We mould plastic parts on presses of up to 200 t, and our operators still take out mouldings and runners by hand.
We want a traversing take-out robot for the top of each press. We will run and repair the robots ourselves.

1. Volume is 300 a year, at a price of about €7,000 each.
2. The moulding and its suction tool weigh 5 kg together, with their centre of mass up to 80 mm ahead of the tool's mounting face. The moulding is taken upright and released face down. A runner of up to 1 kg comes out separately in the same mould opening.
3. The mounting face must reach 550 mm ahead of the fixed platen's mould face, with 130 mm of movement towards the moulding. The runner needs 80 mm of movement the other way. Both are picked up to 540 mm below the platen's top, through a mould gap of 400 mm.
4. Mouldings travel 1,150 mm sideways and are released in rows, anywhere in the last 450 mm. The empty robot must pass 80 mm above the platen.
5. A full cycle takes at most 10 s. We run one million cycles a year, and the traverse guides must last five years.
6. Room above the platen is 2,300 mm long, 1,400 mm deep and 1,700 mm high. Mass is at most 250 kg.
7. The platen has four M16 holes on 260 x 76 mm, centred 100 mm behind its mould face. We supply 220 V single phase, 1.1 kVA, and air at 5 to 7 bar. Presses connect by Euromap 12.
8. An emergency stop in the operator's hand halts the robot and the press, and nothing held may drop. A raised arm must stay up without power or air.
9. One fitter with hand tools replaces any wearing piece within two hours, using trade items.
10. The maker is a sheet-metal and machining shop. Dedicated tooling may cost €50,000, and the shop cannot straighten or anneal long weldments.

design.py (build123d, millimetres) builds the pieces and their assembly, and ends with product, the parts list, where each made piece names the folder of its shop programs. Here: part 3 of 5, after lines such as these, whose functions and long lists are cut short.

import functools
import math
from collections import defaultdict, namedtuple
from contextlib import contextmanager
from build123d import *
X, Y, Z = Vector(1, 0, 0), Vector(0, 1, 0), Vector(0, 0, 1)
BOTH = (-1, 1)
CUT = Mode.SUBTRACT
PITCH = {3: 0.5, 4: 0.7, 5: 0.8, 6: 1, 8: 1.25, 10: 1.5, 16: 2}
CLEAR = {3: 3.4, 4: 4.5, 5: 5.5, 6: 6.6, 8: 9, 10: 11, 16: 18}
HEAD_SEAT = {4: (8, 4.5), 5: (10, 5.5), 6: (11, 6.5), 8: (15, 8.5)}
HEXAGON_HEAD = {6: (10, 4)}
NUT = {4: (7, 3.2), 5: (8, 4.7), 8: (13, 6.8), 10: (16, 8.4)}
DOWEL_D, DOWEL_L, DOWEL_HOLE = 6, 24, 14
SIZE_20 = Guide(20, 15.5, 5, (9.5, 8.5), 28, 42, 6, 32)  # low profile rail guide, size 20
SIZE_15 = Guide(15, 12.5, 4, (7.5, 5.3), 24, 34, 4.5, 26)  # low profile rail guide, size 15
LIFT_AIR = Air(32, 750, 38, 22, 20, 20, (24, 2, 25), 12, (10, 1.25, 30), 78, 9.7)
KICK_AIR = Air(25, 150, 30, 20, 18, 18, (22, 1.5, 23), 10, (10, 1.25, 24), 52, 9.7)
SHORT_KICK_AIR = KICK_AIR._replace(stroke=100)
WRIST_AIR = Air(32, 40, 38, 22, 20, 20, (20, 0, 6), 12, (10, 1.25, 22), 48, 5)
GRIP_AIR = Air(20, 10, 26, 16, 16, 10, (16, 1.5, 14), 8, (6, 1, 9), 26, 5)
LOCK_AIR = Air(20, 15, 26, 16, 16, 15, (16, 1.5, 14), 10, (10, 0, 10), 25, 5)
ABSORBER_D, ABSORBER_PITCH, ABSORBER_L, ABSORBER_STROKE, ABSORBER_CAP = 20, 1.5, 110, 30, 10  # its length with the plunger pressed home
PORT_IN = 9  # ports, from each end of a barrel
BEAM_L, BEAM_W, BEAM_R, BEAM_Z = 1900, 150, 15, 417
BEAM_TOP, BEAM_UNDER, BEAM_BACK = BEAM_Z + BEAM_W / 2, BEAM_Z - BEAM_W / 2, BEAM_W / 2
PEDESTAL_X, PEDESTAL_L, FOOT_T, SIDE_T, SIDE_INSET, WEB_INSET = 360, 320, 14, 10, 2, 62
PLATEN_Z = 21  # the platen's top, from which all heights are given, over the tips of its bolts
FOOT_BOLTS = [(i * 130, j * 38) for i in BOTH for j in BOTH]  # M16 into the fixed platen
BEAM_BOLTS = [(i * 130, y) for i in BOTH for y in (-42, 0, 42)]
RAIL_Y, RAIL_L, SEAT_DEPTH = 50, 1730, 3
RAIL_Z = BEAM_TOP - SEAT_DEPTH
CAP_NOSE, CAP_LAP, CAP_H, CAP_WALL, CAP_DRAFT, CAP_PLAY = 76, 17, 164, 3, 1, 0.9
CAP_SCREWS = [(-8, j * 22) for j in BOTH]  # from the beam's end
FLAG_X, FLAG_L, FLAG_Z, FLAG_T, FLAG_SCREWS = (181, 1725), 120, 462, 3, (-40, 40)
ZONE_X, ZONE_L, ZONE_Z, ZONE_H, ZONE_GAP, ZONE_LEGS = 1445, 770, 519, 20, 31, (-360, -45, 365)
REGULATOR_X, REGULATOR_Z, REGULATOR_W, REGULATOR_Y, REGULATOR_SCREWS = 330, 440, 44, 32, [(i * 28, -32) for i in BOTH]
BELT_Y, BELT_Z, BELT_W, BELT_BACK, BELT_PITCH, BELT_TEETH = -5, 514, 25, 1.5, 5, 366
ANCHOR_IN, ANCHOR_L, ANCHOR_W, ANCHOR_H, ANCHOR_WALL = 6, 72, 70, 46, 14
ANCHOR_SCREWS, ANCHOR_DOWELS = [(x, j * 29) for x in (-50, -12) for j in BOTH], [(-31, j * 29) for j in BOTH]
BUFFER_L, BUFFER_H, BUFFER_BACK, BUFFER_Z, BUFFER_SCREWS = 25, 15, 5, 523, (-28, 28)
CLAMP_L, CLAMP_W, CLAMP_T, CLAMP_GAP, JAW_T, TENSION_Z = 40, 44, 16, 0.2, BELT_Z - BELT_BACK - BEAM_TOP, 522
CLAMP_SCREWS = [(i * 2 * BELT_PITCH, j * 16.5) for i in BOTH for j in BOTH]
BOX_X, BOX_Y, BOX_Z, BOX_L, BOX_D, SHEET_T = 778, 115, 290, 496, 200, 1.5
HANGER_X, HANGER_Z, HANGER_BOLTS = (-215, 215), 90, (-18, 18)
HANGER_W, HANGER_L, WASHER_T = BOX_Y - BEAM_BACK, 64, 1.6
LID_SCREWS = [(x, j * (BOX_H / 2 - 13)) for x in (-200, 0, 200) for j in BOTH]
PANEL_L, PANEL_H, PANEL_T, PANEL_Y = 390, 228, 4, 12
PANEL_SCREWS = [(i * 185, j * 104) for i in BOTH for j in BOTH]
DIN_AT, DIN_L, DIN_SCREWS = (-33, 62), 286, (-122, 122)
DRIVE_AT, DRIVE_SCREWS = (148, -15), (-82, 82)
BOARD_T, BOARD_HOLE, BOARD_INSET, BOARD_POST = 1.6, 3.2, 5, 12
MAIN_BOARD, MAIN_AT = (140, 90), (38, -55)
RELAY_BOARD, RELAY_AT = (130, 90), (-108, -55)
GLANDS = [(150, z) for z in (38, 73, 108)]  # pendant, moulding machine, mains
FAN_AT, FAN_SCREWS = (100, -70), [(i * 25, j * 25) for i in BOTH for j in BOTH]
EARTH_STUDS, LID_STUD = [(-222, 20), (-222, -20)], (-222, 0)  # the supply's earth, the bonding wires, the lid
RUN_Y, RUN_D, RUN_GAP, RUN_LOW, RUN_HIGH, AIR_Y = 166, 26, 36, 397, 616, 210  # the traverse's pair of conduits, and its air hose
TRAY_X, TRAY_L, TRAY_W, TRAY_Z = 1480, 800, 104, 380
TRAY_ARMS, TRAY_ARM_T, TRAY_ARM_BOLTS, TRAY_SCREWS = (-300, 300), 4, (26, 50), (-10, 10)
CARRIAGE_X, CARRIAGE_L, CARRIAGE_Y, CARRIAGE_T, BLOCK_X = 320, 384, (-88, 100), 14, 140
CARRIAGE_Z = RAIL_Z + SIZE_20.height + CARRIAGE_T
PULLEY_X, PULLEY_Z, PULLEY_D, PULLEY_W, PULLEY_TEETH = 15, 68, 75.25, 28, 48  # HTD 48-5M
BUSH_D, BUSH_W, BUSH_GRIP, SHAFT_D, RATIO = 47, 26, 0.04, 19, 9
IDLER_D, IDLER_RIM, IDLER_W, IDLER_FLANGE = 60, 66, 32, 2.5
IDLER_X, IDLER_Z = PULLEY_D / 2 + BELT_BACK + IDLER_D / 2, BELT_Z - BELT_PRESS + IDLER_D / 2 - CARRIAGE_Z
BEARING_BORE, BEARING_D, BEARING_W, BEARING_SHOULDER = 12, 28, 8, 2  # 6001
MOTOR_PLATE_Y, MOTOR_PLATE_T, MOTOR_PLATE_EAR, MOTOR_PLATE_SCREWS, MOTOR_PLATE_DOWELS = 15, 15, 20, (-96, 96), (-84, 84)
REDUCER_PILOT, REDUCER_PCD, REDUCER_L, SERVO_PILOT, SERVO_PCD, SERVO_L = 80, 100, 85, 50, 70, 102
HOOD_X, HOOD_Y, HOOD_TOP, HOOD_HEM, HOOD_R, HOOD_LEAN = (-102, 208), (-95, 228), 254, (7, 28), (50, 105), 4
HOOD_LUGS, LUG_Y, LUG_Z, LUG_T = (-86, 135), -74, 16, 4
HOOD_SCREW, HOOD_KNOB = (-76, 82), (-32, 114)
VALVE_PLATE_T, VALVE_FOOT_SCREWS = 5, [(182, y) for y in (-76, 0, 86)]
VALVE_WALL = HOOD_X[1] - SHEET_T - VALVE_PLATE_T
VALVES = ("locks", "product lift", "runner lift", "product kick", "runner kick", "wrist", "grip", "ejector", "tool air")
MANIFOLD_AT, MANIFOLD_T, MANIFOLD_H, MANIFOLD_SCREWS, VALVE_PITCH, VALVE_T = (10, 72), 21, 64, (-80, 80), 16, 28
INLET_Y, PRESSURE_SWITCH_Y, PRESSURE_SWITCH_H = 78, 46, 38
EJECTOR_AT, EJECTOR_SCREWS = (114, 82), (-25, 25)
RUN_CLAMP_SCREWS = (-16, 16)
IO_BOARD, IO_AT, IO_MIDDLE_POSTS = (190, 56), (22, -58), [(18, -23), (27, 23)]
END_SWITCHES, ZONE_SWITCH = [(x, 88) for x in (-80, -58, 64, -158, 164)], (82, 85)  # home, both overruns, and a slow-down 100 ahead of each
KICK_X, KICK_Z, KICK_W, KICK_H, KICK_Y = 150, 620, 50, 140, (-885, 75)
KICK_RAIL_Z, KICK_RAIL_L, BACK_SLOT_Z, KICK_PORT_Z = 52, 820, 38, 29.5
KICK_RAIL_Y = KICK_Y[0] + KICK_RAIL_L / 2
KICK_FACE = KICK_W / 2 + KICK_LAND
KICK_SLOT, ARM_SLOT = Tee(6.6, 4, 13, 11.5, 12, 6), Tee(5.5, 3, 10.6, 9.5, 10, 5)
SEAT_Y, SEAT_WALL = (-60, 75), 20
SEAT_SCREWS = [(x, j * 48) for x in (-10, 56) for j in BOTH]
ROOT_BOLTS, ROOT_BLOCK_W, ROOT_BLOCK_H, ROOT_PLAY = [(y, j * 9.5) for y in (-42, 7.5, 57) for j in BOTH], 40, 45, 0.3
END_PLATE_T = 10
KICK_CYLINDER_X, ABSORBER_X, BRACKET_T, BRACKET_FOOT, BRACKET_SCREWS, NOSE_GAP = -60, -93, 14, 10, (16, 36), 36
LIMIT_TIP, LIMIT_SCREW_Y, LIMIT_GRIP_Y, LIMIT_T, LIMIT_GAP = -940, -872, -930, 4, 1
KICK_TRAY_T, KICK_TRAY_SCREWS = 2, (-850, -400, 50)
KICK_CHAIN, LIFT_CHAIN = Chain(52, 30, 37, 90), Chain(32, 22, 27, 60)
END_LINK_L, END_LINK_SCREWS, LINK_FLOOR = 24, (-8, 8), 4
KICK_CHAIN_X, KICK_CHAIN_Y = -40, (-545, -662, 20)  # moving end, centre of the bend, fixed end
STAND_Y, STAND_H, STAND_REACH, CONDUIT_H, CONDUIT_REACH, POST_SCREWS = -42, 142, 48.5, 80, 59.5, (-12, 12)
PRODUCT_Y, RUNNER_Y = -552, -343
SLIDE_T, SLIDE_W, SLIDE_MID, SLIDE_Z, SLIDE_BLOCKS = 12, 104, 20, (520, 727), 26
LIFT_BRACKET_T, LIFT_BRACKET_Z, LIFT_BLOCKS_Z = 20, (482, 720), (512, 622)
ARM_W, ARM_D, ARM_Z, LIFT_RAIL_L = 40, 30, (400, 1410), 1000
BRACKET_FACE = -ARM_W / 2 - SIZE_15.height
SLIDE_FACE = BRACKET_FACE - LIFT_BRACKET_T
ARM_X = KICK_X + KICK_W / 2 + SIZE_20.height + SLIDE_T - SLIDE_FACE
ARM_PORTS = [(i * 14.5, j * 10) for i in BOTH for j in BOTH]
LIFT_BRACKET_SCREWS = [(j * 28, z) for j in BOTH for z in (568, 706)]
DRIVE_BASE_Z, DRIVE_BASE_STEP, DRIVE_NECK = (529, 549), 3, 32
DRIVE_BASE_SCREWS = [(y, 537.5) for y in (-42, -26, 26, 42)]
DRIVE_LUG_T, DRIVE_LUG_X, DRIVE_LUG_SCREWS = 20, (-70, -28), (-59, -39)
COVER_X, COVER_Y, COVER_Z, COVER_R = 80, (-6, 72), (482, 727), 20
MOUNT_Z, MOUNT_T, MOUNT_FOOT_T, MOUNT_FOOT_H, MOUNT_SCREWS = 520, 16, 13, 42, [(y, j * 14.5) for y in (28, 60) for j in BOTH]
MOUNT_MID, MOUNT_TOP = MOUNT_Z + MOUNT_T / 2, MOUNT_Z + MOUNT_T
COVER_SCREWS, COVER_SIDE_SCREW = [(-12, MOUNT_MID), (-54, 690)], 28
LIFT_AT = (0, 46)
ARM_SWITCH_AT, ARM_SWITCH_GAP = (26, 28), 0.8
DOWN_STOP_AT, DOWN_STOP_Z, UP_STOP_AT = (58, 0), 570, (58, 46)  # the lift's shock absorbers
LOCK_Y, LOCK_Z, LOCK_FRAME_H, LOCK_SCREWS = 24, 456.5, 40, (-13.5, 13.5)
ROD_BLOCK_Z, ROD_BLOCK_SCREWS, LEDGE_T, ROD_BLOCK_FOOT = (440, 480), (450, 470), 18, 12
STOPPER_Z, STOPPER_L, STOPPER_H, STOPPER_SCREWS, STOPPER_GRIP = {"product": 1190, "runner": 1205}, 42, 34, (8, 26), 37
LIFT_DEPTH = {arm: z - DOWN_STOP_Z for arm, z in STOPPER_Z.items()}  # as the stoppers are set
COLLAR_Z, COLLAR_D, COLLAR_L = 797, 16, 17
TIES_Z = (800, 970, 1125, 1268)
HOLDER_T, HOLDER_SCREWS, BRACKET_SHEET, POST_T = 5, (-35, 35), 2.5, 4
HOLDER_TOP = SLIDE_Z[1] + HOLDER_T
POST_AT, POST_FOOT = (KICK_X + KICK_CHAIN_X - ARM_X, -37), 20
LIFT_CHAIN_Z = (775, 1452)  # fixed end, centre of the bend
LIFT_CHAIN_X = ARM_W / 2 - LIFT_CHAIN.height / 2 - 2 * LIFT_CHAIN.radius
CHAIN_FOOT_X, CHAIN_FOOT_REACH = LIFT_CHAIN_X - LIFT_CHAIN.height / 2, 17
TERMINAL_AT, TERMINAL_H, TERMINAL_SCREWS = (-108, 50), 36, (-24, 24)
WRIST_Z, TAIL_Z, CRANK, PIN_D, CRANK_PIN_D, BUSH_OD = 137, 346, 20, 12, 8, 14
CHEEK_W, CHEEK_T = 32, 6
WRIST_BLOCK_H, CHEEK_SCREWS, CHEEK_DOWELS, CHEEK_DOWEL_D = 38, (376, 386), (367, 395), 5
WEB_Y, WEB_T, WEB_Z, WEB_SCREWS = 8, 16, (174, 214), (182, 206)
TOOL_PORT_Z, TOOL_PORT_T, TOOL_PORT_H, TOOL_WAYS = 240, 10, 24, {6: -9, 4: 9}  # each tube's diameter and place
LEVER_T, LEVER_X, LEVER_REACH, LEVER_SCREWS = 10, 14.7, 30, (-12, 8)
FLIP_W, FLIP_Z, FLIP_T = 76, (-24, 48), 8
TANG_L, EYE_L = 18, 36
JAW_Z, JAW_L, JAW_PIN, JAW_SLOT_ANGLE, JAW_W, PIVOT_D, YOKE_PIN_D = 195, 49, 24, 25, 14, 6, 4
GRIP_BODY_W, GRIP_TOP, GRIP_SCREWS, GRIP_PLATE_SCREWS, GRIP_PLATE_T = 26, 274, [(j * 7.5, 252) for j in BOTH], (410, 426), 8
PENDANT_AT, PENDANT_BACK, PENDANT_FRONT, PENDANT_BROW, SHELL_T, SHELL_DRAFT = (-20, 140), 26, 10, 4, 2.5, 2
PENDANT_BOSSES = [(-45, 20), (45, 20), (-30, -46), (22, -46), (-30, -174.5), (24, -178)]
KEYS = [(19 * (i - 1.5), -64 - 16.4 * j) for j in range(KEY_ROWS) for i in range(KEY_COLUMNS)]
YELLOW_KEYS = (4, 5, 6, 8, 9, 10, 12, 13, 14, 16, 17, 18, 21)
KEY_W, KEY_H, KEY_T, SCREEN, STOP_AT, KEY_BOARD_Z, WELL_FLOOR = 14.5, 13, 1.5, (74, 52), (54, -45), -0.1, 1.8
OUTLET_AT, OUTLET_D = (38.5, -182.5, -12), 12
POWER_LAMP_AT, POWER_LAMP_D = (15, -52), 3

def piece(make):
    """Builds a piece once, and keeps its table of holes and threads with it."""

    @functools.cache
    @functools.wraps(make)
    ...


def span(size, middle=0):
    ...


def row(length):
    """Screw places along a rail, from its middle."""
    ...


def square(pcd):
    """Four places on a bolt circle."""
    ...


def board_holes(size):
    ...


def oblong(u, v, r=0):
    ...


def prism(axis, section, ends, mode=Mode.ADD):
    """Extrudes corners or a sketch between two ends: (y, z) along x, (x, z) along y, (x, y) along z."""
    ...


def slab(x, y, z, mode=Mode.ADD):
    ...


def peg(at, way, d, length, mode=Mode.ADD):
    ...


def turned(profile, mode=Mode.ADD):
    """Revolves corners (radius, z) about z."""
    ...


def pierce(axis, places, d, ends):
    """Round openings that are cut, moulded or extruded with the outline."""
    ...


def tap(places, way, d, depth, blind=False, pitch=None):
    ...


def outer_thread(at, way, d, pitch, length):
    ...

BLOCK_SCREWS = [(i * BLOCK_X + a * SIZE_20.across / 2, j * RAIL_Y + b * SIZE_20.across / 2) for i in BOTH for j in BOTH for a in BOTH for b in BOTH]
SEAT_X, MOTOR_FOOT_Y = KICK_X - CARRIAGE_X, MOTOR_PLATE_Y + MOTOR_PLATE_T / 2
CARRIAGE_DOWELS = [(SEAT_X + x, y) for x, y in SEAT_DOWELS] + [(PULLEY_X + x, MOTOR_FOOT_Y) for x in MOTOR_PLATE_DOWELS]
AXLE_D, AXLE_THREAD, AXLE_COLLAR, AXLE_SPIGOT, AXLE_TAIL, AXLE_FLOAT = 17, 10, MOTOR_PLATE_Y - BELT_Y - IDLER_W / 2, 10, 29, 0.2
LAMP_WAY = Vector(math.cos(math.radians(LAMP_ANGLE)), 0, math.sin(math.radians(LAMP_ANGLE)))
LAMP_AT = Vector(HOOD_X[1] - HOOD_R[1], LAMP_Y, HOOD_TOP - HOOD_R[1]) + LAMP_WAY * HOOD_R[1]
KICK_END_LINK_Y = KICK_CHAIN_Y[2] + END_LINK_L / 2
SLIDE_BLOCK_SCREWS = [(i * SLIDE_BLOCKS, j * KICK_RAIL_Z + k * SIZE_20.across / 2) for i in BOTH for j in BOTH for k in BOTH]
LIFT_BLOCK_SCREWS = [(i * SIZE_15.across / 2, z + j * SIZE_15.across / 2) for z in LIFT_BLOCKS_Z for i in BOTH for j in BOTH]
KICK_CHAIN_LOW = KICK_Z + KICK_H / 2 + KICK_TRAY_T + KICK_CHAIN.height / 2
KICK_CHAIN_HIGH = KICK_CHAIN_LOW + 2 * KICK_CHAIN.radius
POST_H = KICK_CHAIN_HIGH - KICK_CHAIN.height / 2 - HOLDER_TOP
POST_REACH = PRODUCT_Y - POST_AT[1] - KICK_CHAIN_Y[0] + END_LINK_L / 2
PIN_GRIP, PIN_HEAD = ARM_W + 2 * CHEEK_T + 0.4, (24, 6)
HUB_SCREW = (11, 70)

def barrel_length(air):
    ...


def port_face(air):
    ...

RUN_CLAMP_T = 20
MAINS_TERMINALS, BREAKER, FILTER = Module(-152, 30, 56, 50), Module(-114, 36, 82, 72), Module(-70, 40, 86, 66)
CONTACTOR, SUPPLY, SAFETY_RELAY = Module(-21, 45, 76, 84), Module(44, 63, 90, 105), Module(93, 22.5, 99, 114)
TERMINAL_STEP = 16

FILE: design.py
@piece
def make_din_module(module):
    with BuildPart() as case:
        slab(span(module.width), (4, module.depth - TERMINAL_STEP), span(module.height))
        slab(span(module.width), (4, module.depth), span(module.height - 32))
        slab(span(module.width), (4, 6.5), span(33.6), CUT)
        slab(span(module.width), (6.5, 7.5), span(35), CUT)
        columns = BOTH if module == BREAKER else (-1, 0, 1)  # earth, or the coil, in the middle
        pierce("y", [(i * module.width / 4, j * (module.height / 2 - 8)) for i in columns for j in BOTH], min(6, module.width / 4 - 0.5), (module.depth - TERMINAL_STEP - 2, module.depth))
        if module == BREAKER:
            slab(span(30), (module.depth, module.depth + 9), (2, 9))
    return case.part


DRIVE_DEPTH = 128


@piece
def make_servo_drive():
    with BuildPart() as drive:
        prism("y", oblong(span(46), span(176), 3), (0, 5))
        slab(span(46), (5, DRIVE_DEPTH), span(150))
        for k in range(9):  # heat sink
            slab((11, 23), span(7, 16 + 11 * k), span(150), CUT)
        pierce("y", [(0, z) for z in DRIVE_SCREWS], CLEAR[4], (0, 5))
    return drive.part


@piece
def make_fan():
    with BuildPart() as fan:
        prism("z", oblong(span(60), span(60), 4), (0, 25))
        peg((0, 0, 0), Z, 57, 25, CUT)
        peg((0, 0, 3), Z, 26, 22)
        slab(span(58), span(4), (22, 25))
        slab(span(4), span(58), (22, 25))
        tap([(x, y, 0) for x, y in FAN_SCREWS], Z, 4, 12)
    return fan.part


@piece
def make_terminal_block():
    with BuildPart() as block:
        prism("z", oblong(span(60), span(26), 3), (0, 4))
        slab(span(36), span(26), (4, 18))
        for x in TERMINAL_SCREWS:
            peg((x, 0, 0), Z, 8, TERMINAL_H - SHEET_T)
        pierce("z", [(x, 0) for x in TERMINAL_SCREWS], CLEAR[3], (0, TERMINAL_H))
        pierce("z", [(7 * k, j * 7) for k in range(-2, 3) for j in BOTH], 4.5, (14, 18))
    return block.part


@piece
def make_plug(length, width, height):
    with BuildPart() as plug:
        prism("x", oblong(span(width), (0, height), 6), (-length, -18))
        peg((0, 0, height / 2), -X, 20, 18)
    return plug.part


@piece
def make_screen():
    with BuildPart() as screen:
        slab(span(SCREEN[0] + 3), span(SCREEN[1] + 3), (-4, 0))
    return screen.part


@piece
def make_key_switch():
    with BuildPart() as switch:
        slab(span(6), span(6), (0, 3.4))
        peg((0, 0, 0), Z, 3.5, 4.3)
    return switch.part


@piece
def make_stop_button():
    with BuildPart() as button:
        turned([(0, -28), (7, -28), (7, -11), (8, -11), (8, 0), (11, 0), (11, 5), (7, 5), (7, 10), (15.5, 10, 1), (15.5, 18, 3), (0, 20)])
        outer_thread((0, 0, 0), -Z, 16, 1, 11)
    return button.part


@piece
def make_light_pipe():
    """Stands on the key board over its LED; the front shell holds its shoulder down."""
    r, top = POWER_LAMP_D / 2 - 0.1, PENDANT_FRONT - KEY_BOARD_Z - BOARD_T
    with BuildPart() as pipe:
        turned([(0, 1.5), (1.8, 1.5), (1.8, 0), (2.5, 0), (2.5, top - SHELL_T), (r, top - SHELL_T), (r, top + 0.8, 0.8), (0, top + 0.8)])
    return pipe.part


@piece
def make_strain_relief():
    with BuildPart() as bush:
        r, behind = OUTLET_D / 2, -SHELL_T - 0.8
        turned([(3, -7), (r - 0.6, -7), (r + 0.6, behind), (r, behind), (r, 0), (9, 0), (9, 14, 1.5), (3, 14)])
    return bush.part


LAMP_DEPTH = 22


@piece
def make_alarm_lamp():
    with BuildPart() as lamp:
        turned([(0, -LAMP_DEPTH), (10, -LAMP_DEPTH), (10, -12), (11, -12), (11, 0), (16, 0), (16, 5), (14, 5), (14, 17, 7), (0, 17)])
        outer_thread((0, 0, 0), -Z, 22, 1.5, 12)
    return lamp.part


@piece
def make_hood_knob():
    with BuildPart() as knob:
        turned([(0, -8), (2, -8), (2, 0), (6, 0), (6, 5), (11, 5, 1), (11, 15, 2), (0, 15)])
        outer_thread((0, 0, 0), -Z, 4, PITCH[4], 8)
    return knob.part


STUD_FLANGE, LUG_RING_T = 1, 1


@piece
def make_weld_stud():
    with BuildPart() as stud:
        turned([(0, 0), (3.25, 0), (3.25, STUD_FLANGE), (2.5, STUD_FLANGE), (2.5, 11.5), (2, 12), (0, 12)])  # ISO 13918, type PT
        outer_thread((0, 0, STUD_FLANGE), Z, 5, PITCH[5], 12 - STUD_FLANGE)
    return stud.part


# ---- Where each copy stands, in the order of assembly. Screws on all that moves go in with thread locker.

PLACES, BODIES, JOINS, STEPS = defaultdict(list), defaultdict(list), [], [[]]
ARMS = {"product": (PRODUCT_Y, -1), "runner": (RUNNER_Y, 1)}
BOX, CAR, KICK = Vector(BOX_X, BOX_Y, BOX_Z), Vector(CARRIAGE_X, 0, CARRIAGE_Z), Vector(KICK_X, 0, KICK_Z)
PENDANT = Vector(*PENDANT_AT, PENDANT_BACK - PLATEN_Z)
PULLEY = CAR + (PULLEY_X, BELT_Y, PULLEY_Z)
REDUCER = CAR + (PULLEY_X, MOTOR_PLATE_Y + MOTOR_PLATE_T, PULLEY_Z)
SERVO = REDUCER + Y * REDUCER_L
IDLERS = [CAR + (PULLEY_X + i * IDLER_X, BELT_Y, IDLER_Z) for i in BOTH]
MANIFOLD, EJECTOR = CAR + (VALVE_WALL, *MANIFOLD_AT), CAR + (VALVE_WALL, *EJECTOR_AT)
PRESSURE_PORT = MANIFOLD + (-MANIFOLD_T / 2, PRESSURE_SWITCH_Y, MANIFOLD_H / 2)
STAND = KICK + (KICK_FACE + SEAT_WALL, STAND_Y, 0)
STAND_TOP = STAND + (-STAND_REACH, 0, STAND_H)
REGULATOR = Vector(REGULATOR_X, BEAM_BACK, REGULATOR_Z)
WRIST, TAIL, JAWS = Vector(ARM_X, PRODUCT_Y, WRIST_Z), Vector(ARM_X, PRODUCT_Y, TAIL_Z), Vector(ARM_X, RUNNER_Y, JAW_Z)
CRANK_PIN = WRIST + (0, -CRANK, CRANK)
WRIST_UP = (TAIL - CRANK_PIN).normalized()
WRIST_NOSE = Plane(TAIL - WRIST_UP * (TANG_L + barrel_length(WRIST_AIR)), WRIST_UP.cross(X), WRIST_UP)
GRIP_NOSE = Plane((ARM_X, RUNNER_Y, GRIP_TOP), Y, Z)
END_SWITCH_Z, END_SWITCH_L, ARM_SWITCH_L = -27, 45, 70
ARM_SWITCH_Z = ROD_BLOCK_Z[1] + HEXAGON_HEAD[6][1] + ARM_SWITCH_GAP
PLUGS = {"Machine plug": Vector(230, 215, 21 - PLATEN_Z), "Mains plug": Vector(220, 290, 18 - PLATEN_Z)}


def on_arm(arm, x, y, z):
    middle, outboard = ARMS[arm]
    return Vector(ARM_X + x, middle + outboard * y, z)


def valve_at(name):
    return MANIFOLD + (-MANIFOLD_T, (VALVES.index(name) - (len(VALVES) - 1) / 2) * VALVE_PITCH, 0)


def kick_nose(arm):
    """The shoulder of an arm's kick cylinder."""
    s = ARMS[arm][1]
    y = on_arm(arm, 0, SLIDE_MID - DRIVE_LUG_T / 2 - NOSE_GAP, 0).Y
    return Plane(KICK + (KICK_CYLINDER_X, y, -s * BACK_SLOT_Z), Z * s, Y * -s)


def lift_nose(arm):
    return Plane(on_arm(arm, *LIFT_AT, MOUNT_TOP), X, Z)


def lift_stops(arm):
    """Where an arm's two shock absorbers end its stroke, and how far each plunger stands out as drawn."""
    return {"down": (Plane(on_arm(arm, *DOWN_STOP_AT, DOWN_STOP_Z), Y, -Z), ABSORBER_STROKE), "up": (Plane(on_arm(arm, *UP_STOP_AT, ROD_BLOCK_Z[1]), Y, Z), 0)}


def down_reed(arm):
    return reeds(lift_nose(arm), LIFT_AIR)[1] - Z * LIFT_DEPTH[arm]


def lock_nose(arm):
    return Plane(on_arm(arm, SLIDE_FACE, LOCK_Y, LOCK_Z), Z, -X)


def ports(nose, air):
    return [nose.from_local_coords((port_face(air), 0, z)) for z in (PORT_IN, barrel_length(air) - PORT_IN)]


def reeds(nose, air):
    return [nose.from_local_coords((0, 0, z)) for z in (air.front + 10, barrel_length(air) - air.rear - 10)]


def raised(point):
    return Vector(point) + Z * PLATEN_Z


def facing(at, z, x=None):
    return Plane(origin=at, x_dir=x, z_dir=z).location


def copies(body, name, *places):
    names = [f"{name}-{len(PLACES[name]) + k + 1}" for k in range(len(places))]
    PLACES[name] += [Pos(Z * PLATEN_Z) * (p if isinstance(p, Location) else Pos(p)) for p in places]
    BODIES[body] += names
    return names


def step(names, way=None, travel=60):
    """way: the side that they come from, a list of moves, or how they are laid in place."""
    how = {"in_place": way} if isinstance(way, str) else {"path": way} if isinstance(way, list) else {"from": way, "travel": travel} if way else {}
    STEPS[-1].append({"put": names, **how})
    return names


def put(body, name, places, way=None, travel=60):
    return step(copies(body, name, *(places if isinstance(places, list) else [places])), way, travel)


def screw(body, name, points, way, singly=False):
    """Screws, nuts and fittings on a face that looks along way."""
    if singly:
        return [screw(body, name, [p], way)[0] for p in points]
    length = name.rpartition("x")[2]
    return put(body, name, [facing(p, way) for p in points], way, int(length) + 2 if length.isdigit() else 30)


def bolt_link(body, name, points, way, t):
    """Bolts a chain's end link to a bracket of thickness t, which lies along way from these points."""
    put(body, name, [facing(p - way * LINK_FLOOR, -way) for p in points], -way, 45)
    screw(body, "Nyloc nut M4", [p + way * t for p in points], way)


def earth(points, way, sheet):
    """Welded studs, each with its ring terminal and nut."""
    join("weld", screw("frame", "Earth stud", points, way), sheet)
    screw("frame", "Earth lug", [p + way * STUD_FLANGE for p in points], way)
    screw("frame", "Nut M5", [p + way * (STUD_FLANGE + LUG_RING_T) for p in points], way)


def join(how, first, second):
    """Joins each copy of the first list to the one of the second, or to its partner there."""
    JOINS.extend([a, b, how] for a, b in zip(first, second * len(first) if len(second) == 1 else second))


@contextmanager
def aside(name, way, travel):
    """What is put in here is built aside, and goes on as one."""
    STEPS.append([])
    yield
    steps = STEPS.pop()
    STEPS[-1] += [{"group": name, "steps": steps}, {"put": ["@" + name], "from": list(way), "travel": travel}]


def fit_frame():
    foot = put("frame", "Foot plate", (PEDESTAL_X, 0, 0))
    webs = put("frame", "Pedestal web", [(PEDESTAL_X + i * (PEDESTAL_L / 2 - WEB_INSET - SIDE_T / 2), 0, FOOT_T) for i in BOTH], Z)
    join("weld", webs, foot)
    for j in BOTH:
        join("weld", webs + foot, put("frame", "Pedestal side", (PEDESTAL_X, j * (BEAM_W / 2 - SIDE_INSET - SIDE_T / 2), FOOT_T), Y * j))
    join("weld", webs + ["Pedestal side-1", "Pedestal side-2"], put("frame", "Pedestal top", (PEDESTAL_X, 0, BEAM_UNDER - FOOT_T), Z))
    screw("frame", "Platen bolt M16x35", [(PEDESTAL_X + x, y, FOOT_T) for x, y in FOOT_BOLTS], Z, singly=True)
    put("frame", "Traverse beam", (0, 0, BEAM_Z), Z)
    screw("frame", "Screw M10x25", [(PEDESTAL_X + x, y, BEAM_UNDER - FOOT_T) for x, y in BEAM_BOLTS], -Z, singly=True)
    put("frame", "Traverse rail", [(BEAM_L / 2, j * RAIL_Y, RAIL_Z) for j in BOTH], Z)
    screw("frame", "Screw M5x16", [(BEAM_L / 2 + x, j * RAIL_Y, RAIL_Z + SIZE_20.rail_h - SIZE_20.seat[1]) for j in BOTH for x in row(RAIL_L)], Z)
    put("carriage", "Traverse block", [(CARRIAGE_X + i * BLOCK_X, j * RAIL_Y, RAIL_Z) for i in BOTH for j in BOTH], -X, 520)
    put("frame", "End flag", [(x, BEAM_BACK, FLAG_Z) for x in FLAG_X], Y)
    screw("frame", "Screw M5x12", [(x + dx, BEAM_BACK + FLAG_T, FLAG_Z) for x in FLAG_X for dx in FLAG_SCREWS], Y)
    put("frame", "Zone spacer", [facing((ZONE_X + x, BEAM_BACK, FLAG_Z), Y) for x in ZONE_LEGS], Y)
    put("frame", "Zone plate", (ZONE_X, BEAM_BACK + ZONE_GAP, FLAG_Z), Y)
    screw("frame", "Screw M5x40", [(ZONE_X + x, BEAM_BACK + ZONE_GAP + FLAG_T, FLAG_Z) for x in ZONE_LEGS], Y)
    put("frame", "Tray arm", [(TRAY_X + x, BEAM_BACK, TRAY_Z) for x in TRAY_ARMS], Y)
    screw("frame", "Screw M5x12", [(TRAY_X + x, BEAM_BACK + TRAY_ARM_T, TRAY_Z + z) for x in TRAY_ARMS for z in TRAY_ARM_BOLTS], Y)
    put("frame", "Cable tray", (TRAY_X, RUN_Y, TRAY_Z), Z)
    screw("frame", "Button screw M4x6", [(TRAY_X + x + dx, RUN_Y, TRAY_Z + SHEET_T) for x in TRAY_ARMS for dx in TRAY_SCREWS], Z)
    step([copies("frame", name, REGULATOR + X * (k * REGULATOR_W))[0] for k, name in enumerate(("Shut-off valve", "Filter regulator", "Soft start valve"), -1)], Y)
    screw("frame", "Screw M5x12", [REGULATOR + (x, 3, z) for x, z in REGULATOR_SCREWS], Y)


def fit_belt():
    join("press", put("frame", "Dowel 6x24", [(BEAM_L / 2 + i * (BEAM_L / 2 - ANCHOR_IN + x), BELT_Y + y, BEAM_TOP - DOWEL_L / 2) for i in BOTH for x, y in ANCHOR_DOWELS], Z), ["Traverse beam-1"])
    with aside("belt", Z, 80):
        put("frame", "Belt", (BEAM_L / 2, BELT_Y, BELT_Z))
        for i in BOTH:
            clamp = Vector(BEAM_L / 2 + i * (BELT_TEETH * BELT_PITCH - CLAMP_L) / 2, BELT_Y, BELT_Z)
            anchor = Vector(BEAM_L / 2 + i * (BEAM_L / 2 - ANCHOR_IN), BELT_Y, BEAM_TOP)
            put("frame", "Toothed plate", clamp - Z * BELT_BACK, -Z)
            block = put("frame", "Belt clamp", facing(clamp, Z, X * i), Z)
            screw("frame", "Screw M4x25", [clamp + (x, y, CLAMP_T - HEAD_SEAT[4][1]) for x, y in CLAMP_SCREWS], Z)
            join("glue", screw("frame", "Tension rod M8x70", [(clamp.X + i * (CLAMP_L / 2 + 54), BELT_Y, TENSION_Z)], X * i), block)  # grade 8.8, set with thread locker
            put("frame", "Belt anchor", facing(anchor, Z, X * i), X * i, 110)
            front = Vector(anchor.X - i * ANCHOR_L, BELT_Y, BUFFER_Z)
            put("frame", "End buffer", facing(front, Z, X * i), X * -i)
            screw("frame", "Screw M5x16", [front + (-i * BUFFER_BACK, y, 0) for y in BUFFER_SCREWS], X * -i)
            for k in range(2):
                screw("frame", "Nut M8", [(anchor.X + i * k * NUT[8][1], BELT_Y, TENSION_Z)], X * i)
    screw("frame", "Screw M5x50", [(BEAM_L / 2 + i * (BEAM_L / 2 - ANCHOR_IN + x), BELT_Y + y, BEAM_TOP + ANCHOR_H - HEAD_SEAT[5][1]) for i in BOTH for x, y in ANCHOR_SCREWS], Z)

def fit_control_box():
    left, right, face = -BOX_L / 2, BOX_L / 2, PANEL_Y + PANEL_T
    put("frame", "Box hanger", [(BOX_X + x, (BOX_Y + BEAM_BACK) / 2, BOX_Z + HANGER_Z) for x in HANGER_X], Y)
    with aside("control box", Y, 100):
        body = put("frame", "Box body", BOX)
        join("weld", put("frame", "Gland wall", BOX + X * left, -X) + put("frame", "Conduit wall", BOX + X * right, X), body)
        join("weld", screw("frame", "Weld boss M5", [BOX + (x, SHEET_T, z) for x, z in PANEL_SCREWS], Y), body)  # stud welds
        for x, z in LID_SCREWS:
            join("press", put("frame", "Clinch nut M4", facing(BOX + (x, BOX_D - SHEET_T, z), -Y), [Y * -10, Z * (-z / 3), Y * 40]), body)
        earth([BOX + (x, SHEET_T, z) for x, z in EARTH_STUDS], Y, body)
        screw("frame", "Gland", [BOX + (left, y, z) for y, z in GLANDS], -X)
        screw("frame", "Lock nut M16", [BOX + (left + SHEET_T, y, z) for y, z in GLANDS], X)
        screw("frame", "Conduit fitting", [(BOX_X + right, RUN_Y + j * RUN_GAP / 2, RUN_LOW) for j in BOTH], X)
        put("frame", "Lock nut M25", [facing((BOX_X + right - SHEET_T, RUN_Y + j * RUN_GAP / 2, RUN_LOW), -X, Z) for j in BOTH], -X, 20)
        put("frame", "Fan", facing(BOX + (left + SHEET_T, *FAN_AT), X, Y), X, 30)
        screw("frame", "Button screw M4x10", [BOX + (left, FAN_AT[0] + y, FAN_AT[1] + z) for y, z in FAN_SCREWS], -X)
    bolts = [BOX + (x, SHEET_T, HANGER_Z + z) for x in HANGER_X for z in HANGER_BOLTS]
    screw("frame", "Beam earth lug", bolts[:1], Y)
    screw("frame", "Washer M8", bolts[1:], Y)
    screw("frame", "Screw M8x55", [p + Y * WASHER_T for p in bolts], Y, singly=True)
    with aside("panel", Y, 220):
        panel = put("frame", "Box panel", BOX + Y * PANEL_Y)
        for name, size, (x, z) in (("Main board", MAIN_BOARD, MAIN_AT), ("Relay board", RELAY_BOARD, RELAY_AT)):
            posts = [BOX + (x + dx, PANEL_Y, z + dz) for dx, dz in board_holes(size)]
            join("press", put("frame", "Standoff M3", [facing(p, Y) for p in posts], -Y), panel)
            put("frame", name, facing(BOX + (x, PANEL_Y + BOARD_POST, z), Y, -X), Y)
            screw("frame", "Button screw M3x6", [p + Y * (BOARD_POST + BOARD_T) for p in posts], Y)
        rail = put("frame", "DIN rail", BOX + (DIN_AT[0], face, DIN_AT[1]), Y)
        screw("frame", "Button screw M4x6", [BOX + (DIN_AT[0] + x, face + 1, DIN_AT[1]) for x in DIN_SCREWS], Y)
        for name, module in (("Mains terminals", MAINS_TERMINALS), ("Circuit breaker", BREAKER), ("Mains filter", FILTER), ("Contactor", CONTACTOR), ("Power supply", SUPPLY), ("Safety relay", SAFETY_RELAY)):
            join("snap", put("frame", name, BOX + (module.x, face, DIN_AT[1]), Y), rail)
        put("frame", "Servo drive", BOX + (DRIVE_AT[0], face, DRIVE_AT[1]), Y)
        screw("frame", "Button screw M4x10", [BOX + (DRIVE_AT[0], face + 5, DRIVE_AT[1] + z) for z in DRIVE_SCREWS], Y)
    screw("frame", "Screw M5x12", [BOX + (x, face, z) for x, z in PANEL_SCREWS], Y)


def fit_drive():
    put("carriage", "Motor plate", CAR + (PULLEY_X, MOTOR_PLATE_Y, 0))
    at, motor = facing(REDUCER, Y, X), facing(SERVO, Y, X)
    step(copies("carriage", "Reducer housing", at) + copies("pulley", "Reducer output", at) + copies("servo rotor", "Reducer input", at), Y)
    screw("carriage", "Screw M6x20", [REDUCER + (x, 10, z) for x, z in square(REDUCER_PCD)], Y)
    step(copies("carriage", "Servo stator", motor) + copies("servo rotor", "Servo rotor", motor) + copies("carriage", "Servo encoder", motor), Y)
    put("servo rotor", "Screw M4x12", facing(REDUCER + (*HUB_SCREW, 4), Z), Z, 50)
    join("clamp", ["Reducer input-1"], ["Servo rotor-1"])
    screw("carriage", "Screw M4x16", [SERVO + (x, 8, z) for x, z in square(SERVO_PCD)], Y)
    with aside("pulley", -Y, 50):
        pulley = put("pulley", "Drive pulley", facing(PULLEY + Y * (PULLEY_W / 2), -Y))
        join("press", pulley + ["Reducer output-1"], put("pulley", "Keyless bush", facing(PULLEY + Y * (BUSH_W / 2), -Y), -Y))
    for body, middle in zip(("inner idler", "outer idler"), IDLERS):
        with aside(body, -Y, 60):
            idler = put(body, "Idler", facing(middle, Y))
            for j in BOTH:
                seat = facing(middle + Y * (j * (IDLER_W / 2 - BEARING_W)), Y * j)
                rings = step(copies(body, "Bearing outer ring", seat) + copies("carriage", "Bearing inner ring", seat), Y * j)
                join("press", rings[:1], idler)
            put("carriage", "Idler axle", facing(middle + Y * (IDLER_W / 2 + AXLE_COLLAR), -Y), Y)
            put("carriage", "E clip", facing(middle - Y * (IDLER_W / 2 + AXLE_FLOAT), -Y, -Z), Z, 20)
        screw("carriage", "Nyloc nut M10", [(middle.X, REDUCER.Y, middle.Z)], Y)


def fit_carriage():
    with aside("carriage", Z, 100):
        put("carriage", "Carriage plate", CAR)
        join("press", put("carriage", "Dowel 6x24", [CAR + (x, y, -DOWEL_L / 2) for x, y in CARRIAGE_DOWELS], Z), ["Carriage plate-1"])
        put("carriage", "End switch", [CAR + (x, y, END_SWITCH_Z) for x, y in END_SWITCHES], Z)
        screw("carriage", "Switch nut M8", [CAR + p for p in END_SWITCHES], Z)
        put("carriage", "Zone switch", CAR + ZONE_SWITCH, Z)
        screw("carriage", "Screw M3x16", [CAR + ZONE_SWITCH + (i * 5, 0, 10) for i in BOTH], Z)
        with aside("traverse drive", Z, 150):
            fit_drive()
        screw("carriage", "Screw M6x30", [CAR + (PULLEY_X + x, MOTOR_FOOT_Y, MOTOR_PLATE_EAR) for x in MOTOR_PLATE_SCREWS], Z)
    screw("carriage", "Screw M5x16", [CAR + (x, y, -HEAD_SEAT[5][1]) for x, y in BLOCK_SCREWS], Z)
    put("carriage", "Belt loop", CAR + (PULLEY_X, BELT_Y, 0), "threaded")
    put("carriage", "Valve plate", CAR, Z)
    screw("carriage", "Screw M4x12", [CAR + (x, y, VALVE_PLATE_T) for x, y in VALVE_FOOT_SCREWS], Z)
    clamp = Vector(CARRIAGE_X + VALVE_WALL + VALVE_PLATE_T, RUN_Y, RUN_HIGH)
    put("carriage", "Conduit clamp", clamp, X)
    screw("carriage", "Screw M4x20", [clamp + (RUN_CLAMP_T - HEAD_SEAT[4][1], 0, z) for z in RUN_CLAMP_SCREWS], X)
    step(copies("carriage", "Valve manifold", MANIFOLD) + copies("carriage", "Solenoid valve", *map(valve_at, VALVES)), Z, 140)
    put("carriage", "Vacuum ejector", EJECTOR, -X)
    put("carriage", "Screw M4x25", [facing(MANIFOLD + (-MANIFOLD_T, y, 0), -X) for y in MANIFOLD_SCREWS], [X * -65, Z * 100])
    screw("carriage", "Screw M4x25", [EJECTOR + (-MANIFOLD_T, 0, z) for z in EJECTOR_SCREWS], -X)
    screw("carriage", "Pressure switch", [PRESSURE_PORT], Z)
    posts = [CAR + IO_AT + p for p in board_holes(IO_BOARD)]
    screw("carriage", "Board spacer", posts, Z)
    put("carriage", "Valve board", CAR + IO_AT + Z * BOARD_POST, Z)
    screw("carriage", "Button screw M3x6", [p + Z * (BOARD_POST + BOARD_T) for p in posts], Z)
    put("carriage", "Hood lug", [CAR + (x, LUG_Y, 0) for x in HOOD_LUGS], Z)
    screw("carriage", "Button screw M4x10", [CAR + (x, LUG_Y, LUG_T) for x in HOOD_LUGS], Z)


def fit_kick_beam():
    face, top, lip = KICK_W / 2, KICK_H / 2, KICK_SLOT.lip
    rails = [KICK + (face, KICK_RAIL_Y, j * KICK_RAIL_Z) for j in BOTH]
    put("carriage", "Kick seat", KICK, Z)
    screw("carriage", "Screw M8x20", [KICK + (x, y, -top - HEAD_SEAT[8][1]) for x, y in SEAT_SCREWS], Z)
    with aside("kick beam", Z, 120):
        put("carriage", "Kick beam", KICK)
        put("carriage", "Root block", KICK + X * (ROOT_PLAY / 2), Y, 140)
        put("carriage", "Kick nut strip", [facing(p - X * lip, X, Y) for p in rails], -Y, KICK_RAIL_L + 10)
        put("carriage", "Kick rail", [facing(p, X, Y) for p in rails], X)
        screw("carriage", "Screw M5x16", [p + (SIZE_20.rail_h - SIZE_20.seat[1], y, 0) for p in rails for y in row(KICK_RAIL_L)], X)
    screw("carriage", "Screw M10x70", [KICK + (-face, y, z) for y, z in ROOT_BOLTS], -X)
    put("carriage", "Slot nut M6", [facing(KICK + (0, y, top - lip), Z, Y) for y in KICK_TRAY_SCREWS] + [facing(KICK + (0, LIMIT_SCREW_Y, lip - top), -Z, Y)], -Y, 960)
    link = KICK + (KICK_CHAIN_X, KICK_END_LINK_Y, top + KICK_TRAY_T)
    with aside("kick tray", Z, 60):
        put("carriage", "Kick tray", KICK + Z * top)
        put("carriage", "Kick chain end", facing((link.X, link.Y, KICK_CHAIN_LOW), -Y, -Z), Z)
        bolt_link("carriage", "Button screw M4x12", [link + X * x for x in END_LINK_SCREWS], -Z, KICK_TRAY_T)
    screw("carriage", "Screw M6x12", [KICK + (0, y, top + KICK_TRAY_T) for y in KICK_TRAY_SCREWS], Z)
    put("carriage", "Conduit stand", STAND, Z)
    screw("carriage", "Button screw M4x10", [STAND + (POST_T, y, 0) for y in POST_SCREWS], X)
    screw("carriage", "Conduit fitting", [STAND_TOP], Z)
    screw("carriage", "Lock nut M25", [STAND_TOP - Z * POST_T], -Z)


def fit_cylinder(name, fixed, moving, nose, travel, out=0):
    return step(copies(fixed, f"{name} barrel", nose.location) + copies(moving, f"{name} rod", nose.offset(-out).location), nose.z_dir, travel)[:1]


def fit_kick(arm, air):
    body, s, nose = f"{arm} slide", ARMS[arm][1], kick_nose(arm)
    middle, back = on_arm(arm, SLIDE_FACE, SLIDE_MID, KICK_Z), nose.z_dir
    put(body, "Kick block", [facing((KICK_X + KICK_W / 2, middle.Y + i * SLIDE_BLOCKS, KICK_Z + j * KICK_RAIL_Z), X, Y) for i in BOTH for j in BOTH], -Y, 640)
    lug = Vector(KICK_X, middle.Y, nose.origin.Z)
    ends = ((back, lug + back * (DRIVE_LUG_T / 2)), (-back, lug - back * (DRIVE_LUG_T / 2 + air.stroke)))
    for way, tip in ends:
        wall = tip + way * NOSE_GAP
        put("carriage", "Slot nut M6", [facing(wall + way * y + X * (KICK_SLOT.lip - KICK_W / 2), -X, Y) for y in BRACKET_SCREWS], way, 620)
        put("carriage", "Kick bracket", facing(wall, Z * way.Y, X), -X)
        screw("carriage", "Hexagon screw M6x20", [wall + way * y - X * (KICK_W / 2 + BRACKET_FOOT) for y in BRACKET_SCREWS], -X)  # an open spanner reaches them behind the cylinder
    with aside(f"{arm} kick cylinder", back, 54):
        barrel = fit_cylinder(f"{arm.title()} kick", "carriage", body, nose, 54)
        put("carriage", "Medium elbow fitting", [facing(p, Z * s, Y) for p in ports(nose, air)], Z * s, 10)
    join("snap", put("carriage", "Kick reed switch", [facing(p, Y, -X) for p in reeds(nose, air)], -X), barrel)
    for way, tip in ends:
        put("carriage", "Shock absorber", facing(tip + X * ABSORBER_X, way), way)
        put("carriage", "Lock nut M20", facing(tip + X * ABSORBER_X + way * (NOSE_GAP - BRACKET_T), -way, Z), -way, 26)
    put("carriage", "Lock nut M22", nose.offset(-BRACKET_T - 7).location, -back, 42)
    put(body, "Rod nut M10", nose.offset(-NOSE_GAP).location, -back, 24)
    put(body, f"{arm.title()} drive lug", (KICK_X, middle.Y, KICK_Z), -back, 30)  # the rod is turned into it
    put(body, "Drive base", (KICK_X, middle.Y, KICK_Z), -Z)
    screw(body, "Screw M8x25", [(KICK_X + x, middle.Y, DRIVE_BASE_Z[0] + HEAD_SEAT[8][1]) for x in DRIVE_LUG_SCREWS], -Z)  # lug and base settle on the rod in their holes' play
    put(body, "Slide plate", middle, X)
    screw(body, "Screw M5x12", [middle + (-HEAD_SEAT[5][1], y, z) for y, z in SLIDE_BLOCK_SCREWS], X)
    screw(body, "Screw M6x16", [middle + (-HEAD_SEAT[6][1], y, z - KICK_Z) for y, z in DRIVE_BASE_SCREWS], X)


def fit_lift(arm):
    slide, lift, side, s = f"{arm} slide", f"{arm} arm", arm.title(), ARMS[arm][1]
    at, face, out = functools.partial(on_arm, arm), ARM_W / 2, Y * s
    with aside(f"{arm} lift bracket", X, 100):
        put(slide, f"{side} lift bracket", at(SLIDE_FACE, 0, KICK_Z))
        put(slide, "Lift block", [facing(at(-face, 0, z), -X, Z) for z in LIFT_BLOCKS_Z], X)
        screw(slide, "Screw M4x20", [at(SLIDE_FACE + HEAD_SEAT[4][1], y, z) for y, z in LIFT_BLOCK_SCREWS], -X)
        put(slide, "Cylinder mount", facing(at(0, 0, MOUNT_MID), Z * s, X), X)
        screw(slide, "Screw M6x25", [at(SLIDE_FACE + HEAD_SEAT[6][1], y, MOUNT_MID + z) for y, z in MOUNT_SCREWS], -X)
        put(slide, "Lock frame", at(SLIDE_FACE, LOCK_Y, LOCK_Z), -Z)
        screw(slide, "Screw M5x50", [at(SLIDE_FACE + LIFT_BRACKET_T / 2, LOCK_Y + y, LIFT_BRACKET_Z[0] - LOCK_FRAME_H) for y in LOCK_SCREWS], -Z)
    screw(slide, "Screw M6x25", [at(BRACKET_FACE - HEAD_SEAT[6][1], SLIDE_MID + y, z) for y, z in LIFT_BRACKET_SCREWS], X)
    rail, link = at(-face, 0, ARM_Z[1] - LIFT_RAIL_L / 2), LIFT_CHAIN_Z[1] - END_LINK_L / 2
    stopper, clamps = f"{arm} stopper", [STOPPER_Z[arm] + z for z in STOPPER_SCREWS]
    with aside(lift, Z, 340):
        put(lift, "Arm profile", at(0, 0, ARM_Z[0]))
        put(lift, "Arm nut strip", facing(rail + X * ARM_SLOT.lip, -X, Z), Z, LIFT_RAIL_L + 10)
        put(lift, "Lift rail", facing(rail, -X, Z), -X)
        screw(lift, "Screw M4x16", [rail + (SIZE_15.seat[1] - SIZE_15.rail_h, 0, z) for z in row(LIFT_RAIL_L)], -X)
        put(lift, "Slot nut M5", facing(at(face - ARM_SLOT.lip, 0, COLLAR_Z), X, Z), Z, 640)
        put(lift, "Limit collar", facing(at(face, 0, COLLAR_Z), X), X)
        screw(lift, "Screw M5x25", [at(face + COLLAR_L, 0, COLLAR_Z)], X)
        put(stopper, "Stopper nut", facing(at(face - ARM_SLOT.lip, 0, STOPPER_Z[arm] + STOPPER_H / 2), X, Z), Z, 240)
        put(stopper, "Stroke stopper", at(face, 0, STOPPER_Z[arm]), X)
        screw(stopper, "Screw M5x45", [at(face + STOPPER_GRIP, 0, z) for z in clamps], X)
        put(lift, "Top cap", at(0, 0, ARM_Z[1]), Z)
        screw(lift, "Button screw M4x10", [at(x, y, ARM_Z[1] + BRACKET_SHEET) for x, y in ARM_PORTS[:2]], Z)
        put(lift, "Lift chain end", at(face - LIFT_CHAIN.height / 2, 0, link), Z)
        bolt_link(lift, "Button screw M4x12", [at(face, y, link) for y in END_LINK_SCREWS], X, BRACKET_SHEET)
    barrel = fit_cylinder("Lift", slide, lift, lift_nose(arm), 100)
    put(slide, "Lock nut M24", facing(at(*LIFT_AT, MOUNT_Z), -Z, Y), -Z, 70)
    put(lift, "Rod nut M10", at(*LIFT_AT, ROD_BLOCK_Z[1]), -Z)
    put(lift, "Slot nut M5", [facing(at(face - ARM_SLOT.lip, 0, z), X, Z) for z in ROD_BLOCK_SCREWS], -Z, 90)
    with aside(f"{arm} rod block", -Z, 90):  # the rod is turned into it
        put(lift, f"{side} rod block", at(0, 0, ROD_BLOCK_Z[1]))
        screw(lift, "Hexagon screw M6x12", [at(*ARM_SWITCH_AT, ROD_BLOCK_Z[1])], Z)  # the arm switch's steel target
    screw(lift, "Screw M5x20", [at(face + ROD_BLOCK_FOOT, 0, z) for z in ROD_BLOCK_SCREWS], X)
    put(slide, "Elbow fitting", [facing(p, X, way) for p, way in zip(ports(lift_nose(arm), LIFT_AIR), (Z, -Z))], X, 10)
    join("tie", put(slide, "Hose tie", [facing(at(*LIFT_AT, z), Z, X if k else out) for k, z in enumerate(TIES_Z)], "tied"), barrel)
    put(slide, "Arm switch", at(*ARM_SWITCH_AT, ARM_SWITCH_Z), Z)
    screw(slide, "Switch nut M8", [at(*ARM_SWITCH_AT, MOUNT_TOP)], Z)
    join("snap", put(slide, "Lift reed switch", down_reed(arm), X, 30), barrel)
    for end, (stop, stands) in lift_stops(arm).items():
        step(copies(slide, "Absorber body", stop.location) + copies(f"{arm} {end} plunger", "Absorber plunger", stop.offset(-stands).location), Z, 90)
        put(slide, "Lock nut M20", facing((stop.origin.X, stop.origin.Y, MOUNT_TOP), Z, Y), Z, 70)
    pin, nose = f"{arm} lock pin", lock_nose(arm)
    step(copies(slide, "Lock barrel", nose.location) + copies(pin, "Lock rod", nose.offset(-LOCK_AIR.stroke).location) + copies(pin, "Lock knob", nose.offset(barrel_length(LOCK_AIR)).location), -X, 50)
    put(slide, "Plain elbow fitting", facing(ports(nose, LOCK_AIR)[0], Z, -out), Z, 10)  # on the rod side: air draws the pin back


def fit_cable_ways(arm):
    slide, s, at = f"{arm} slide", ARMS[arm][1], functools.partial(on_arm, arm)
    put(slide, "Terminal holder", facing(at(0, 0, HOLDER_TOP - HOLDER_T / 2), Z * s, X), Z)
    screw(slide, "Screw M4x12", [at(SLIDE_FACE - SLIDE_T / 2, SLIDE_MID + y, HOLDER_TOP) for y in HOLDER_SCREWS], Z)
    put(slide, "Terminal block", at(*TERMINAL_AT, HOLDER_TOP), Z)
    put(slide, "Terminal cover", at(*TERMINAL_AT, HOLDER_TOP), Z)
    screw(slide, "Screw M3x40", [at(TERMINAL_AT[0] + x, TERMINAL_AT[1], HOLDER_TOP + TERMINAL_H) for x in TERMINAL_SCREWS], Z)
    put(slide, "Chain foot", at(CHAIN_FOOT_X, 0, HOLDER_TOP), Z)
    screw(slide, "Button screw M4x8", [at(CHAIN_FOOT_X - CHAIN_FOOT_REACH, y, HOLDER_TOP + BRACKET_SHEET) for y in END_LINK_SCREWS], Z)
    put(slide, "Lift chain", at(LIFT_CHAIN_X, 0, LIFT_CHAIN_Z[0]), Z)
    bolt_link(slide, "Button screw M4x12", [at(CHAIN_FOOT_X, y, LIFT_CHAIN_Z[0] + END_LINK_L / 2) for y in END_LINK_SCREWS], -X, BRACKET_SHEET)
    put(slide, "Chain post" if arm == "product" else "Conduit post", facing(at(*POST_AT, HOLDER_TOP), Z, X * s), Z)
    screw(slide, "Button screw M4x8", [at(POST_AT[0] + x, POST_AT[1], HOLDER_TOP + POST_T) for x in POST_SCREWS], Z)
    if arm == "product":
        put(slide, "Kick chain", facing((KICK_X + KICK_CHAIN_X, KICK_CHAIN_Y[0], KICK_CHAIN_HIGH), -Y, -Z), -X, 80)
        bolt_link(slide, "Button screw M4x16", [at(POST_AT[0] + x, POST_AT[1] + POST_REACH, HOLDER_TOP + POST_H) for x in END_LINK_SCREWS], -Z, POST_T)
    else:
        shelf = at(POST_AT[0], POST_AT[1] + CONDUIT_REACH, HOLDER_TOP + CONDUIT_H)
        screw(slide, "Conduit fitting", [shelf], Z)
        screw(slide, "Lock nut M25", [shelf - Z * POST_T], -Z)


def fit_wrist():
    at, arm, cheek = functools.partial(on_arm, "product"), "product arm", ARM_W / 2 + CHEEK_T
    with aside("wrist block", -Z, 60):
        block = put(arm, "Wrist block", at(0, 0, ARM_Z[0]))
        for i in BOTH:
            join("press", put(arm, "Dowel 5x16", [facing(at(i * cheek, 0, z), X * -i) for z in CHEEK_DOWELS], X * i), block)
    screw(arm, "Screw M4x50", [at(x, y, ARM_Z[0] - WRIST_BLOCK_H) for x, y in ARM_PORTS], -Z)
    for i in BOTH:
        put(arm, "Wrist cheek", WRIST + X * (i * (cheek - CHEEK_T / 2)), X * i)
        screw(arm, "Screw M5x16", [at(i * cheek, 0, z) for z in CHEEK_SCREWS], X * i)
    put(arm, "Wrist web", WRIST + Y * WEB_Y, Y)
    for i in BOTH:
        screw(arm, "Screw M5x16", [WRIST + (i * cheek, WEB_Y, z - WRIST_Z) for z in WEB_SCREWS], X * i)
    with aside("flip", -Y, 80):
        barrel = step(copies("wrist cylinder", "Wrist barrel", WRIST_NOSE.location) + copies("wrist rod", "Wrist rod", WRIST_NOSE.location))[:1]
        put("wrist cylinder", "Small elbow fitting", [facing(p, WRIST_NOSE.x_dir, WRIST_UP) for p in ports(WRIST_NOSE, WRIST_AIR)], WRIST_NOSE.x_dir, 10)
        join("snap", put("wrist cylinder", "Wrist reed switch", [facing(p, WRIST_UP, WRIST_NOSE.x_dir + X * 0.6) for p in reeds(WRIST_NOSE, WRIST_AIR)], (WRIST_NOSE.x_dir + X * 0.6).normalized()), barrel)
        put("wrist rod", "Rod nut M10", facing(CRANK_PIN + WRIST_UP * EYE_L, WRIST_UP, X), -WRIST_UP)
        put("wrist rod", "Rod eye", facing(CRANK_PIN, WRIST_UP, X), -WRIST_UP)
        pin = put("flip plate", "Crank pin", facing(CRANK_PIN - X * 18, X), X)
        for i in BOTH:
            lever = put("flip plate", "Flip lever", WRIST + X * (i * LEVER_X), X * i)
            join("press", pin + put("flip plate", "Pivot bush", facing(WRIST + X * (i * LEVER_X - LEVER_T / 2), X), X, 14), lever)
        put("flip plate", "Flip plate", WRIST - Y * LEVER_REACH, -Y)
        screw("flip plate", "Screw M5x12", [WRIST + (i * LEVER_X, HEAD_SEAT[5][1] - LEVER_REACH - FLIP_T, z) for i in BOTH for z in LEVER_SCREWS], -Y)
    put(arm, "Wrist pin", [facing(p + X * cheek, -X) for p in (WRIST, TAIL)], X, 70)
    put(arm, "E clip", [facing(p + X * (cheek - PIN_GRIP), -X, -Z) for p in (WRIST, TAIL)], Z, 14)
    put(arm, "Tool port", at(-cheek, 0, TOOL_PORT_Z), -X)
    screw(arm, "Screw M5x16", [at(-cheek - TOOL_PORT_T, 0, TOOL_PORT_Z)], -X)


def fit_gripper():
    at, arm, face = functools.partial(on_arm, "runner"), "runner arm", ARM_W / 2
    put(arm, "Slot nut M5", [facing(at(face - ARM_SLOT.lip, 0, z), X, Z) for z in GRIP_PLATE_SCREWS], -Z)
    put(arm, "Gripper plate", at(face, 0, ARM_Z[0]), X)
    screw(arm, "Screw M5x16", [at(face + GRIP_PLATE_T, 0, z) for z in GRIP_PLATE_SCREWS], X)
    with aside("gripper", -X, 60):
        body = put(arm, "Gripper body", JAWS)
        with aside("grip cylinder", Z, 70):  # the yoke is tightened on the rod's shoulder, and passes the body's thread
            barrel = fit_cylinder("Grip", arm, "grip rod", GRIP_NOSE, 40)
            yoke = put("grip rod", "Gripper yoke", JAWS + Z * JAW_PIN, -Z, 20)
        put(arm, "Small elbow fitting", facing(ports(GRIP_NOSE, GRIP_AIR)[0], Y, Z), Y, 10)
        join("snap", put(arm, "Grip reed switch", facing(reeds(GRIP_NOSE, GRIP_AIR)[0], Z, -X), -X), barrel)
        with aside("jaws", -Z, 90):
            for name, i in (("outer jaw", 1), ("inner jaw", -1)):
                put(name, "Gripper jaw", facing(JAWS, Z, X * i), Y * -i)
        join("press", put("grip rod", "Yoke pin", facing(JAWS + (0, -JAW_W / 2, JAW_PIN), Y), -Y), yoke)
        join("press", put(arm, "Dowel 6x24", facing(JAWS - Y * 12, Y), -Y), body)
    screw(arm, "Screw M5x16", [at(face + GRIP_PLATE_T, y, z) for y, z in GRIP_SCREWS], X)


def fit_covers():
    under = KICK - Z * (KICK_H / 2)
    put("carriage", "Kick end plate", KICK + Y * KICK_Y[0], -Y)
    screw("carriage", "Screw M6x20", [KICK + (0, KICK_Y[0] - END_PLATE_T + HEAD_SEAT[6][1], j * KICK_PORT_Z) for j in BOTH], -Y)
    put("carriage", "Limit bar", under + Y * LIMIT_SCREW_Y, -Z)
    screw("carriage", "Washer M6", [under + (0, LIMIT_SCREW_Y, -LIMIT_T)], -Z)
    screw("carriage", "Screw M6x16", [under + (0, LIMIT_SCREW_Y, -LIMIT_T - WASHER_T)], -Z)
    screw("carriage", "Button screw M4x6", [under + Y * LIMIT_GRIP_Y], Z)
    for arm, (_, s) in ARMS.items():
        put(f"{arm} slide", f"{arm.title()} slide cover", on_arm(arm, 0, 0, KICK_Z), X, 160)
        screw(f"{arm} slide", "Button screw M4x10", [on_arm(arm, x, COVER_Y[1], z) for x, z in COVER_SCREWS], Y * s)
        screw(f"{arm} slide", "Button screw M4x10", [on_arm(arm, COVER_X, COVER_SIDE_SCREW, MOUNT_MID)], X)
    with aside("hood", Z, 260):
        wrap = put("carriage", "Hood wrap", CAR)
        join("weld", put("carriage", "Hood front", CAR + Y * HOOD_Y[0], -Y) + put("carriage", "Hood back", Pos(CAR + (0, HOOD_Y[1], HOOD_HEM[1])) * Rot(HOOD_LEAN, 0, 0), Y), wrap)
        put("carriage", "Alarm lamp", facing(CAR + LAMP_AT, LAMP_WAY), LAMP_WAY, 40)
        put("carriage", "Lock nut M22", facing(CAR + LAMP_AT - LAMP_WAY * (SHEET_T + 0.88), -LAMP_WAY, Y), -LAMP_WAY, 30)
    side = CAR + X * HOOD_X[1]
    screw("carriage", "Button screw M4x6", [CAR + (x, HOOD_Y[0], LUG_Z) for x in HOOD_LUGS], -Y)
    screw("carriage", "Button screw M4x6", [side + (0, *HOOD_SCREW)], X)
    screw("carriage", "Hood knob", [side + (0, *HOOD_KNOB)], X)
    with aside("lid", Y, 60):
        earth([BOX + (LID_STUD[0], BOX_D, LID_STUD[1])], -Y, put("frame", "Box lid", BOX + Y * BOX_D))
    screw("frame", "Button screw M4x10", [BOX + (x, BOX_D + SHEET_T, z) for x, z in LID_SCREWS], Y)
    for i in BOTH:
        end = Vector(BEAM_L / 2 * (1 + i), 0, BEAM_Z)
        put("frame", "End cap", facing(end, Z, X * i), X * i)
        for j in BOTH:
            screw("frame", "Button screw M4x10", [end + (i * x, j * (BEAM_W / 2 + CAP_PLAY + CAP_WALL + 0.2), z) for x, z in CAP_SCREWS], Y * j)


def fit_pendant():
    ceiling, outlet = PENDANT_FRONT - SHELL_T, (X - Y).normalized()
    keys = [PENDANT + (x, y, ceiling) for x, y in KEYS]
    with aside("pendant", Z, 60):
        front = put("frame", "Pendant front", PENDANT)
        join("glue", put("frame", "Screen", PENDANT + Z * (ceiling + PENDANT_BROW), -Z), front)  # by its adhesive gasket
        screw("frame", "Stop button", [PENDANT + (*STOP_AT, PENDANT_FRONT)], Z)
        screw("frame", "Stop button nut", [PENDANT + (*STOP_AT, ceiling)], -Z)
        put("frame", "Light pipe", PENDANT + (*POWER_LAMP_AT, KEY_BOARD_Z + BOARD_T), -Z)
        put("frame", "White key", [p for k, p in enumerate(keys) if k not in YELLOW_KEYS], -Z)
        put("frame", "Yellow key", [keys[k] for k in YELLOW_KEYS], -Z)
        with aside("key board", -Z, 40):
            board = put("frame", "Key board", PENDANT + Z * KEY_BOARD_Z)
            join("solder", put("frame", "Key switch", [PENDANT + (x, y, KEY_BOARD_Z + BOARD_T) for x, y in KEYS], Z), board)
        back = put("frame", "Pendant back", PENDANT, -Z)
        screw("frame", "Tapping screw", [PENDANT + (x, y, KEY_BOARD_Z - WELL_FLOOR) for x, y in PENDANT_BOSSES], -Z)
        join("snap", screw("frame", "Strain relief", [PENDANT + OUTLET_AT], outlet), back)
    for name, at in PLUGS.items():
        put("frame", name, (at.X, at.Y, -PLATEN_Z), Z)


def fit_all():
    fit_frame()
    fit_belt()
    fit_control_box()
    fit_carriage()
    fit_kick_beam()
    fit_kick("runner", SHORT_KICK_AIR)
    fit_kick("product", KICK_AIR)
    for arm in ARMS:
        fit_lift(arm)
        fit_cable_ways(arm)
    fit_wrist()
    fit_gripper()
    fit_covers()
    fit_pendant()


# ---- Cables and air lines

CABLE, TUBE, EARTH, LIVE, NEUTRAL = "black rubber", "black plastic", "green plastic", "brown plastic", "blue plastic"
HEADER_H, RIBBON_HEADER_H, INLET_H = 7.1, 8.6, 10.2  # JST XH, IDC and the pluggable terminal


def run(d, finish, *legs):
    """A line through legs (body, corner, corner, ...), bent to a little over three diameters. It hangs free from one leg to the next."""
    through = []
    for body, *corners in legs:
        points = [Vector(c) for c in corners]
        ways = [(b - a).normalized() for a, b in zip(points, points[1:])]
        marks = [(points[0], ways[0])]
        for p, a, b in zip(points[1:], ways, ways[1:]):
            back = 3.2 * d * math.tan(math.radians(a.get_angle(b)) / 2)
            marks += [(p - a * back, a), (p + b * back, b)]
        marks.append((points[-1], ways[-1]))
        through += [[body, p, way] for k, (p, way) in enumerate(marks) if k == 0 or (p - marks[k - 1][0]).length > 0.2]
    return {"d": d, "finish": finish, "through": through}


def terminal(module, i, j):
    return BOX + (module.x + i * module.width / 4, PANEL_Y + PANEL_T + module.depth - TERMINAL_STEP - 2, DIN_AT[1] + j * (module.height / 2 - 8))
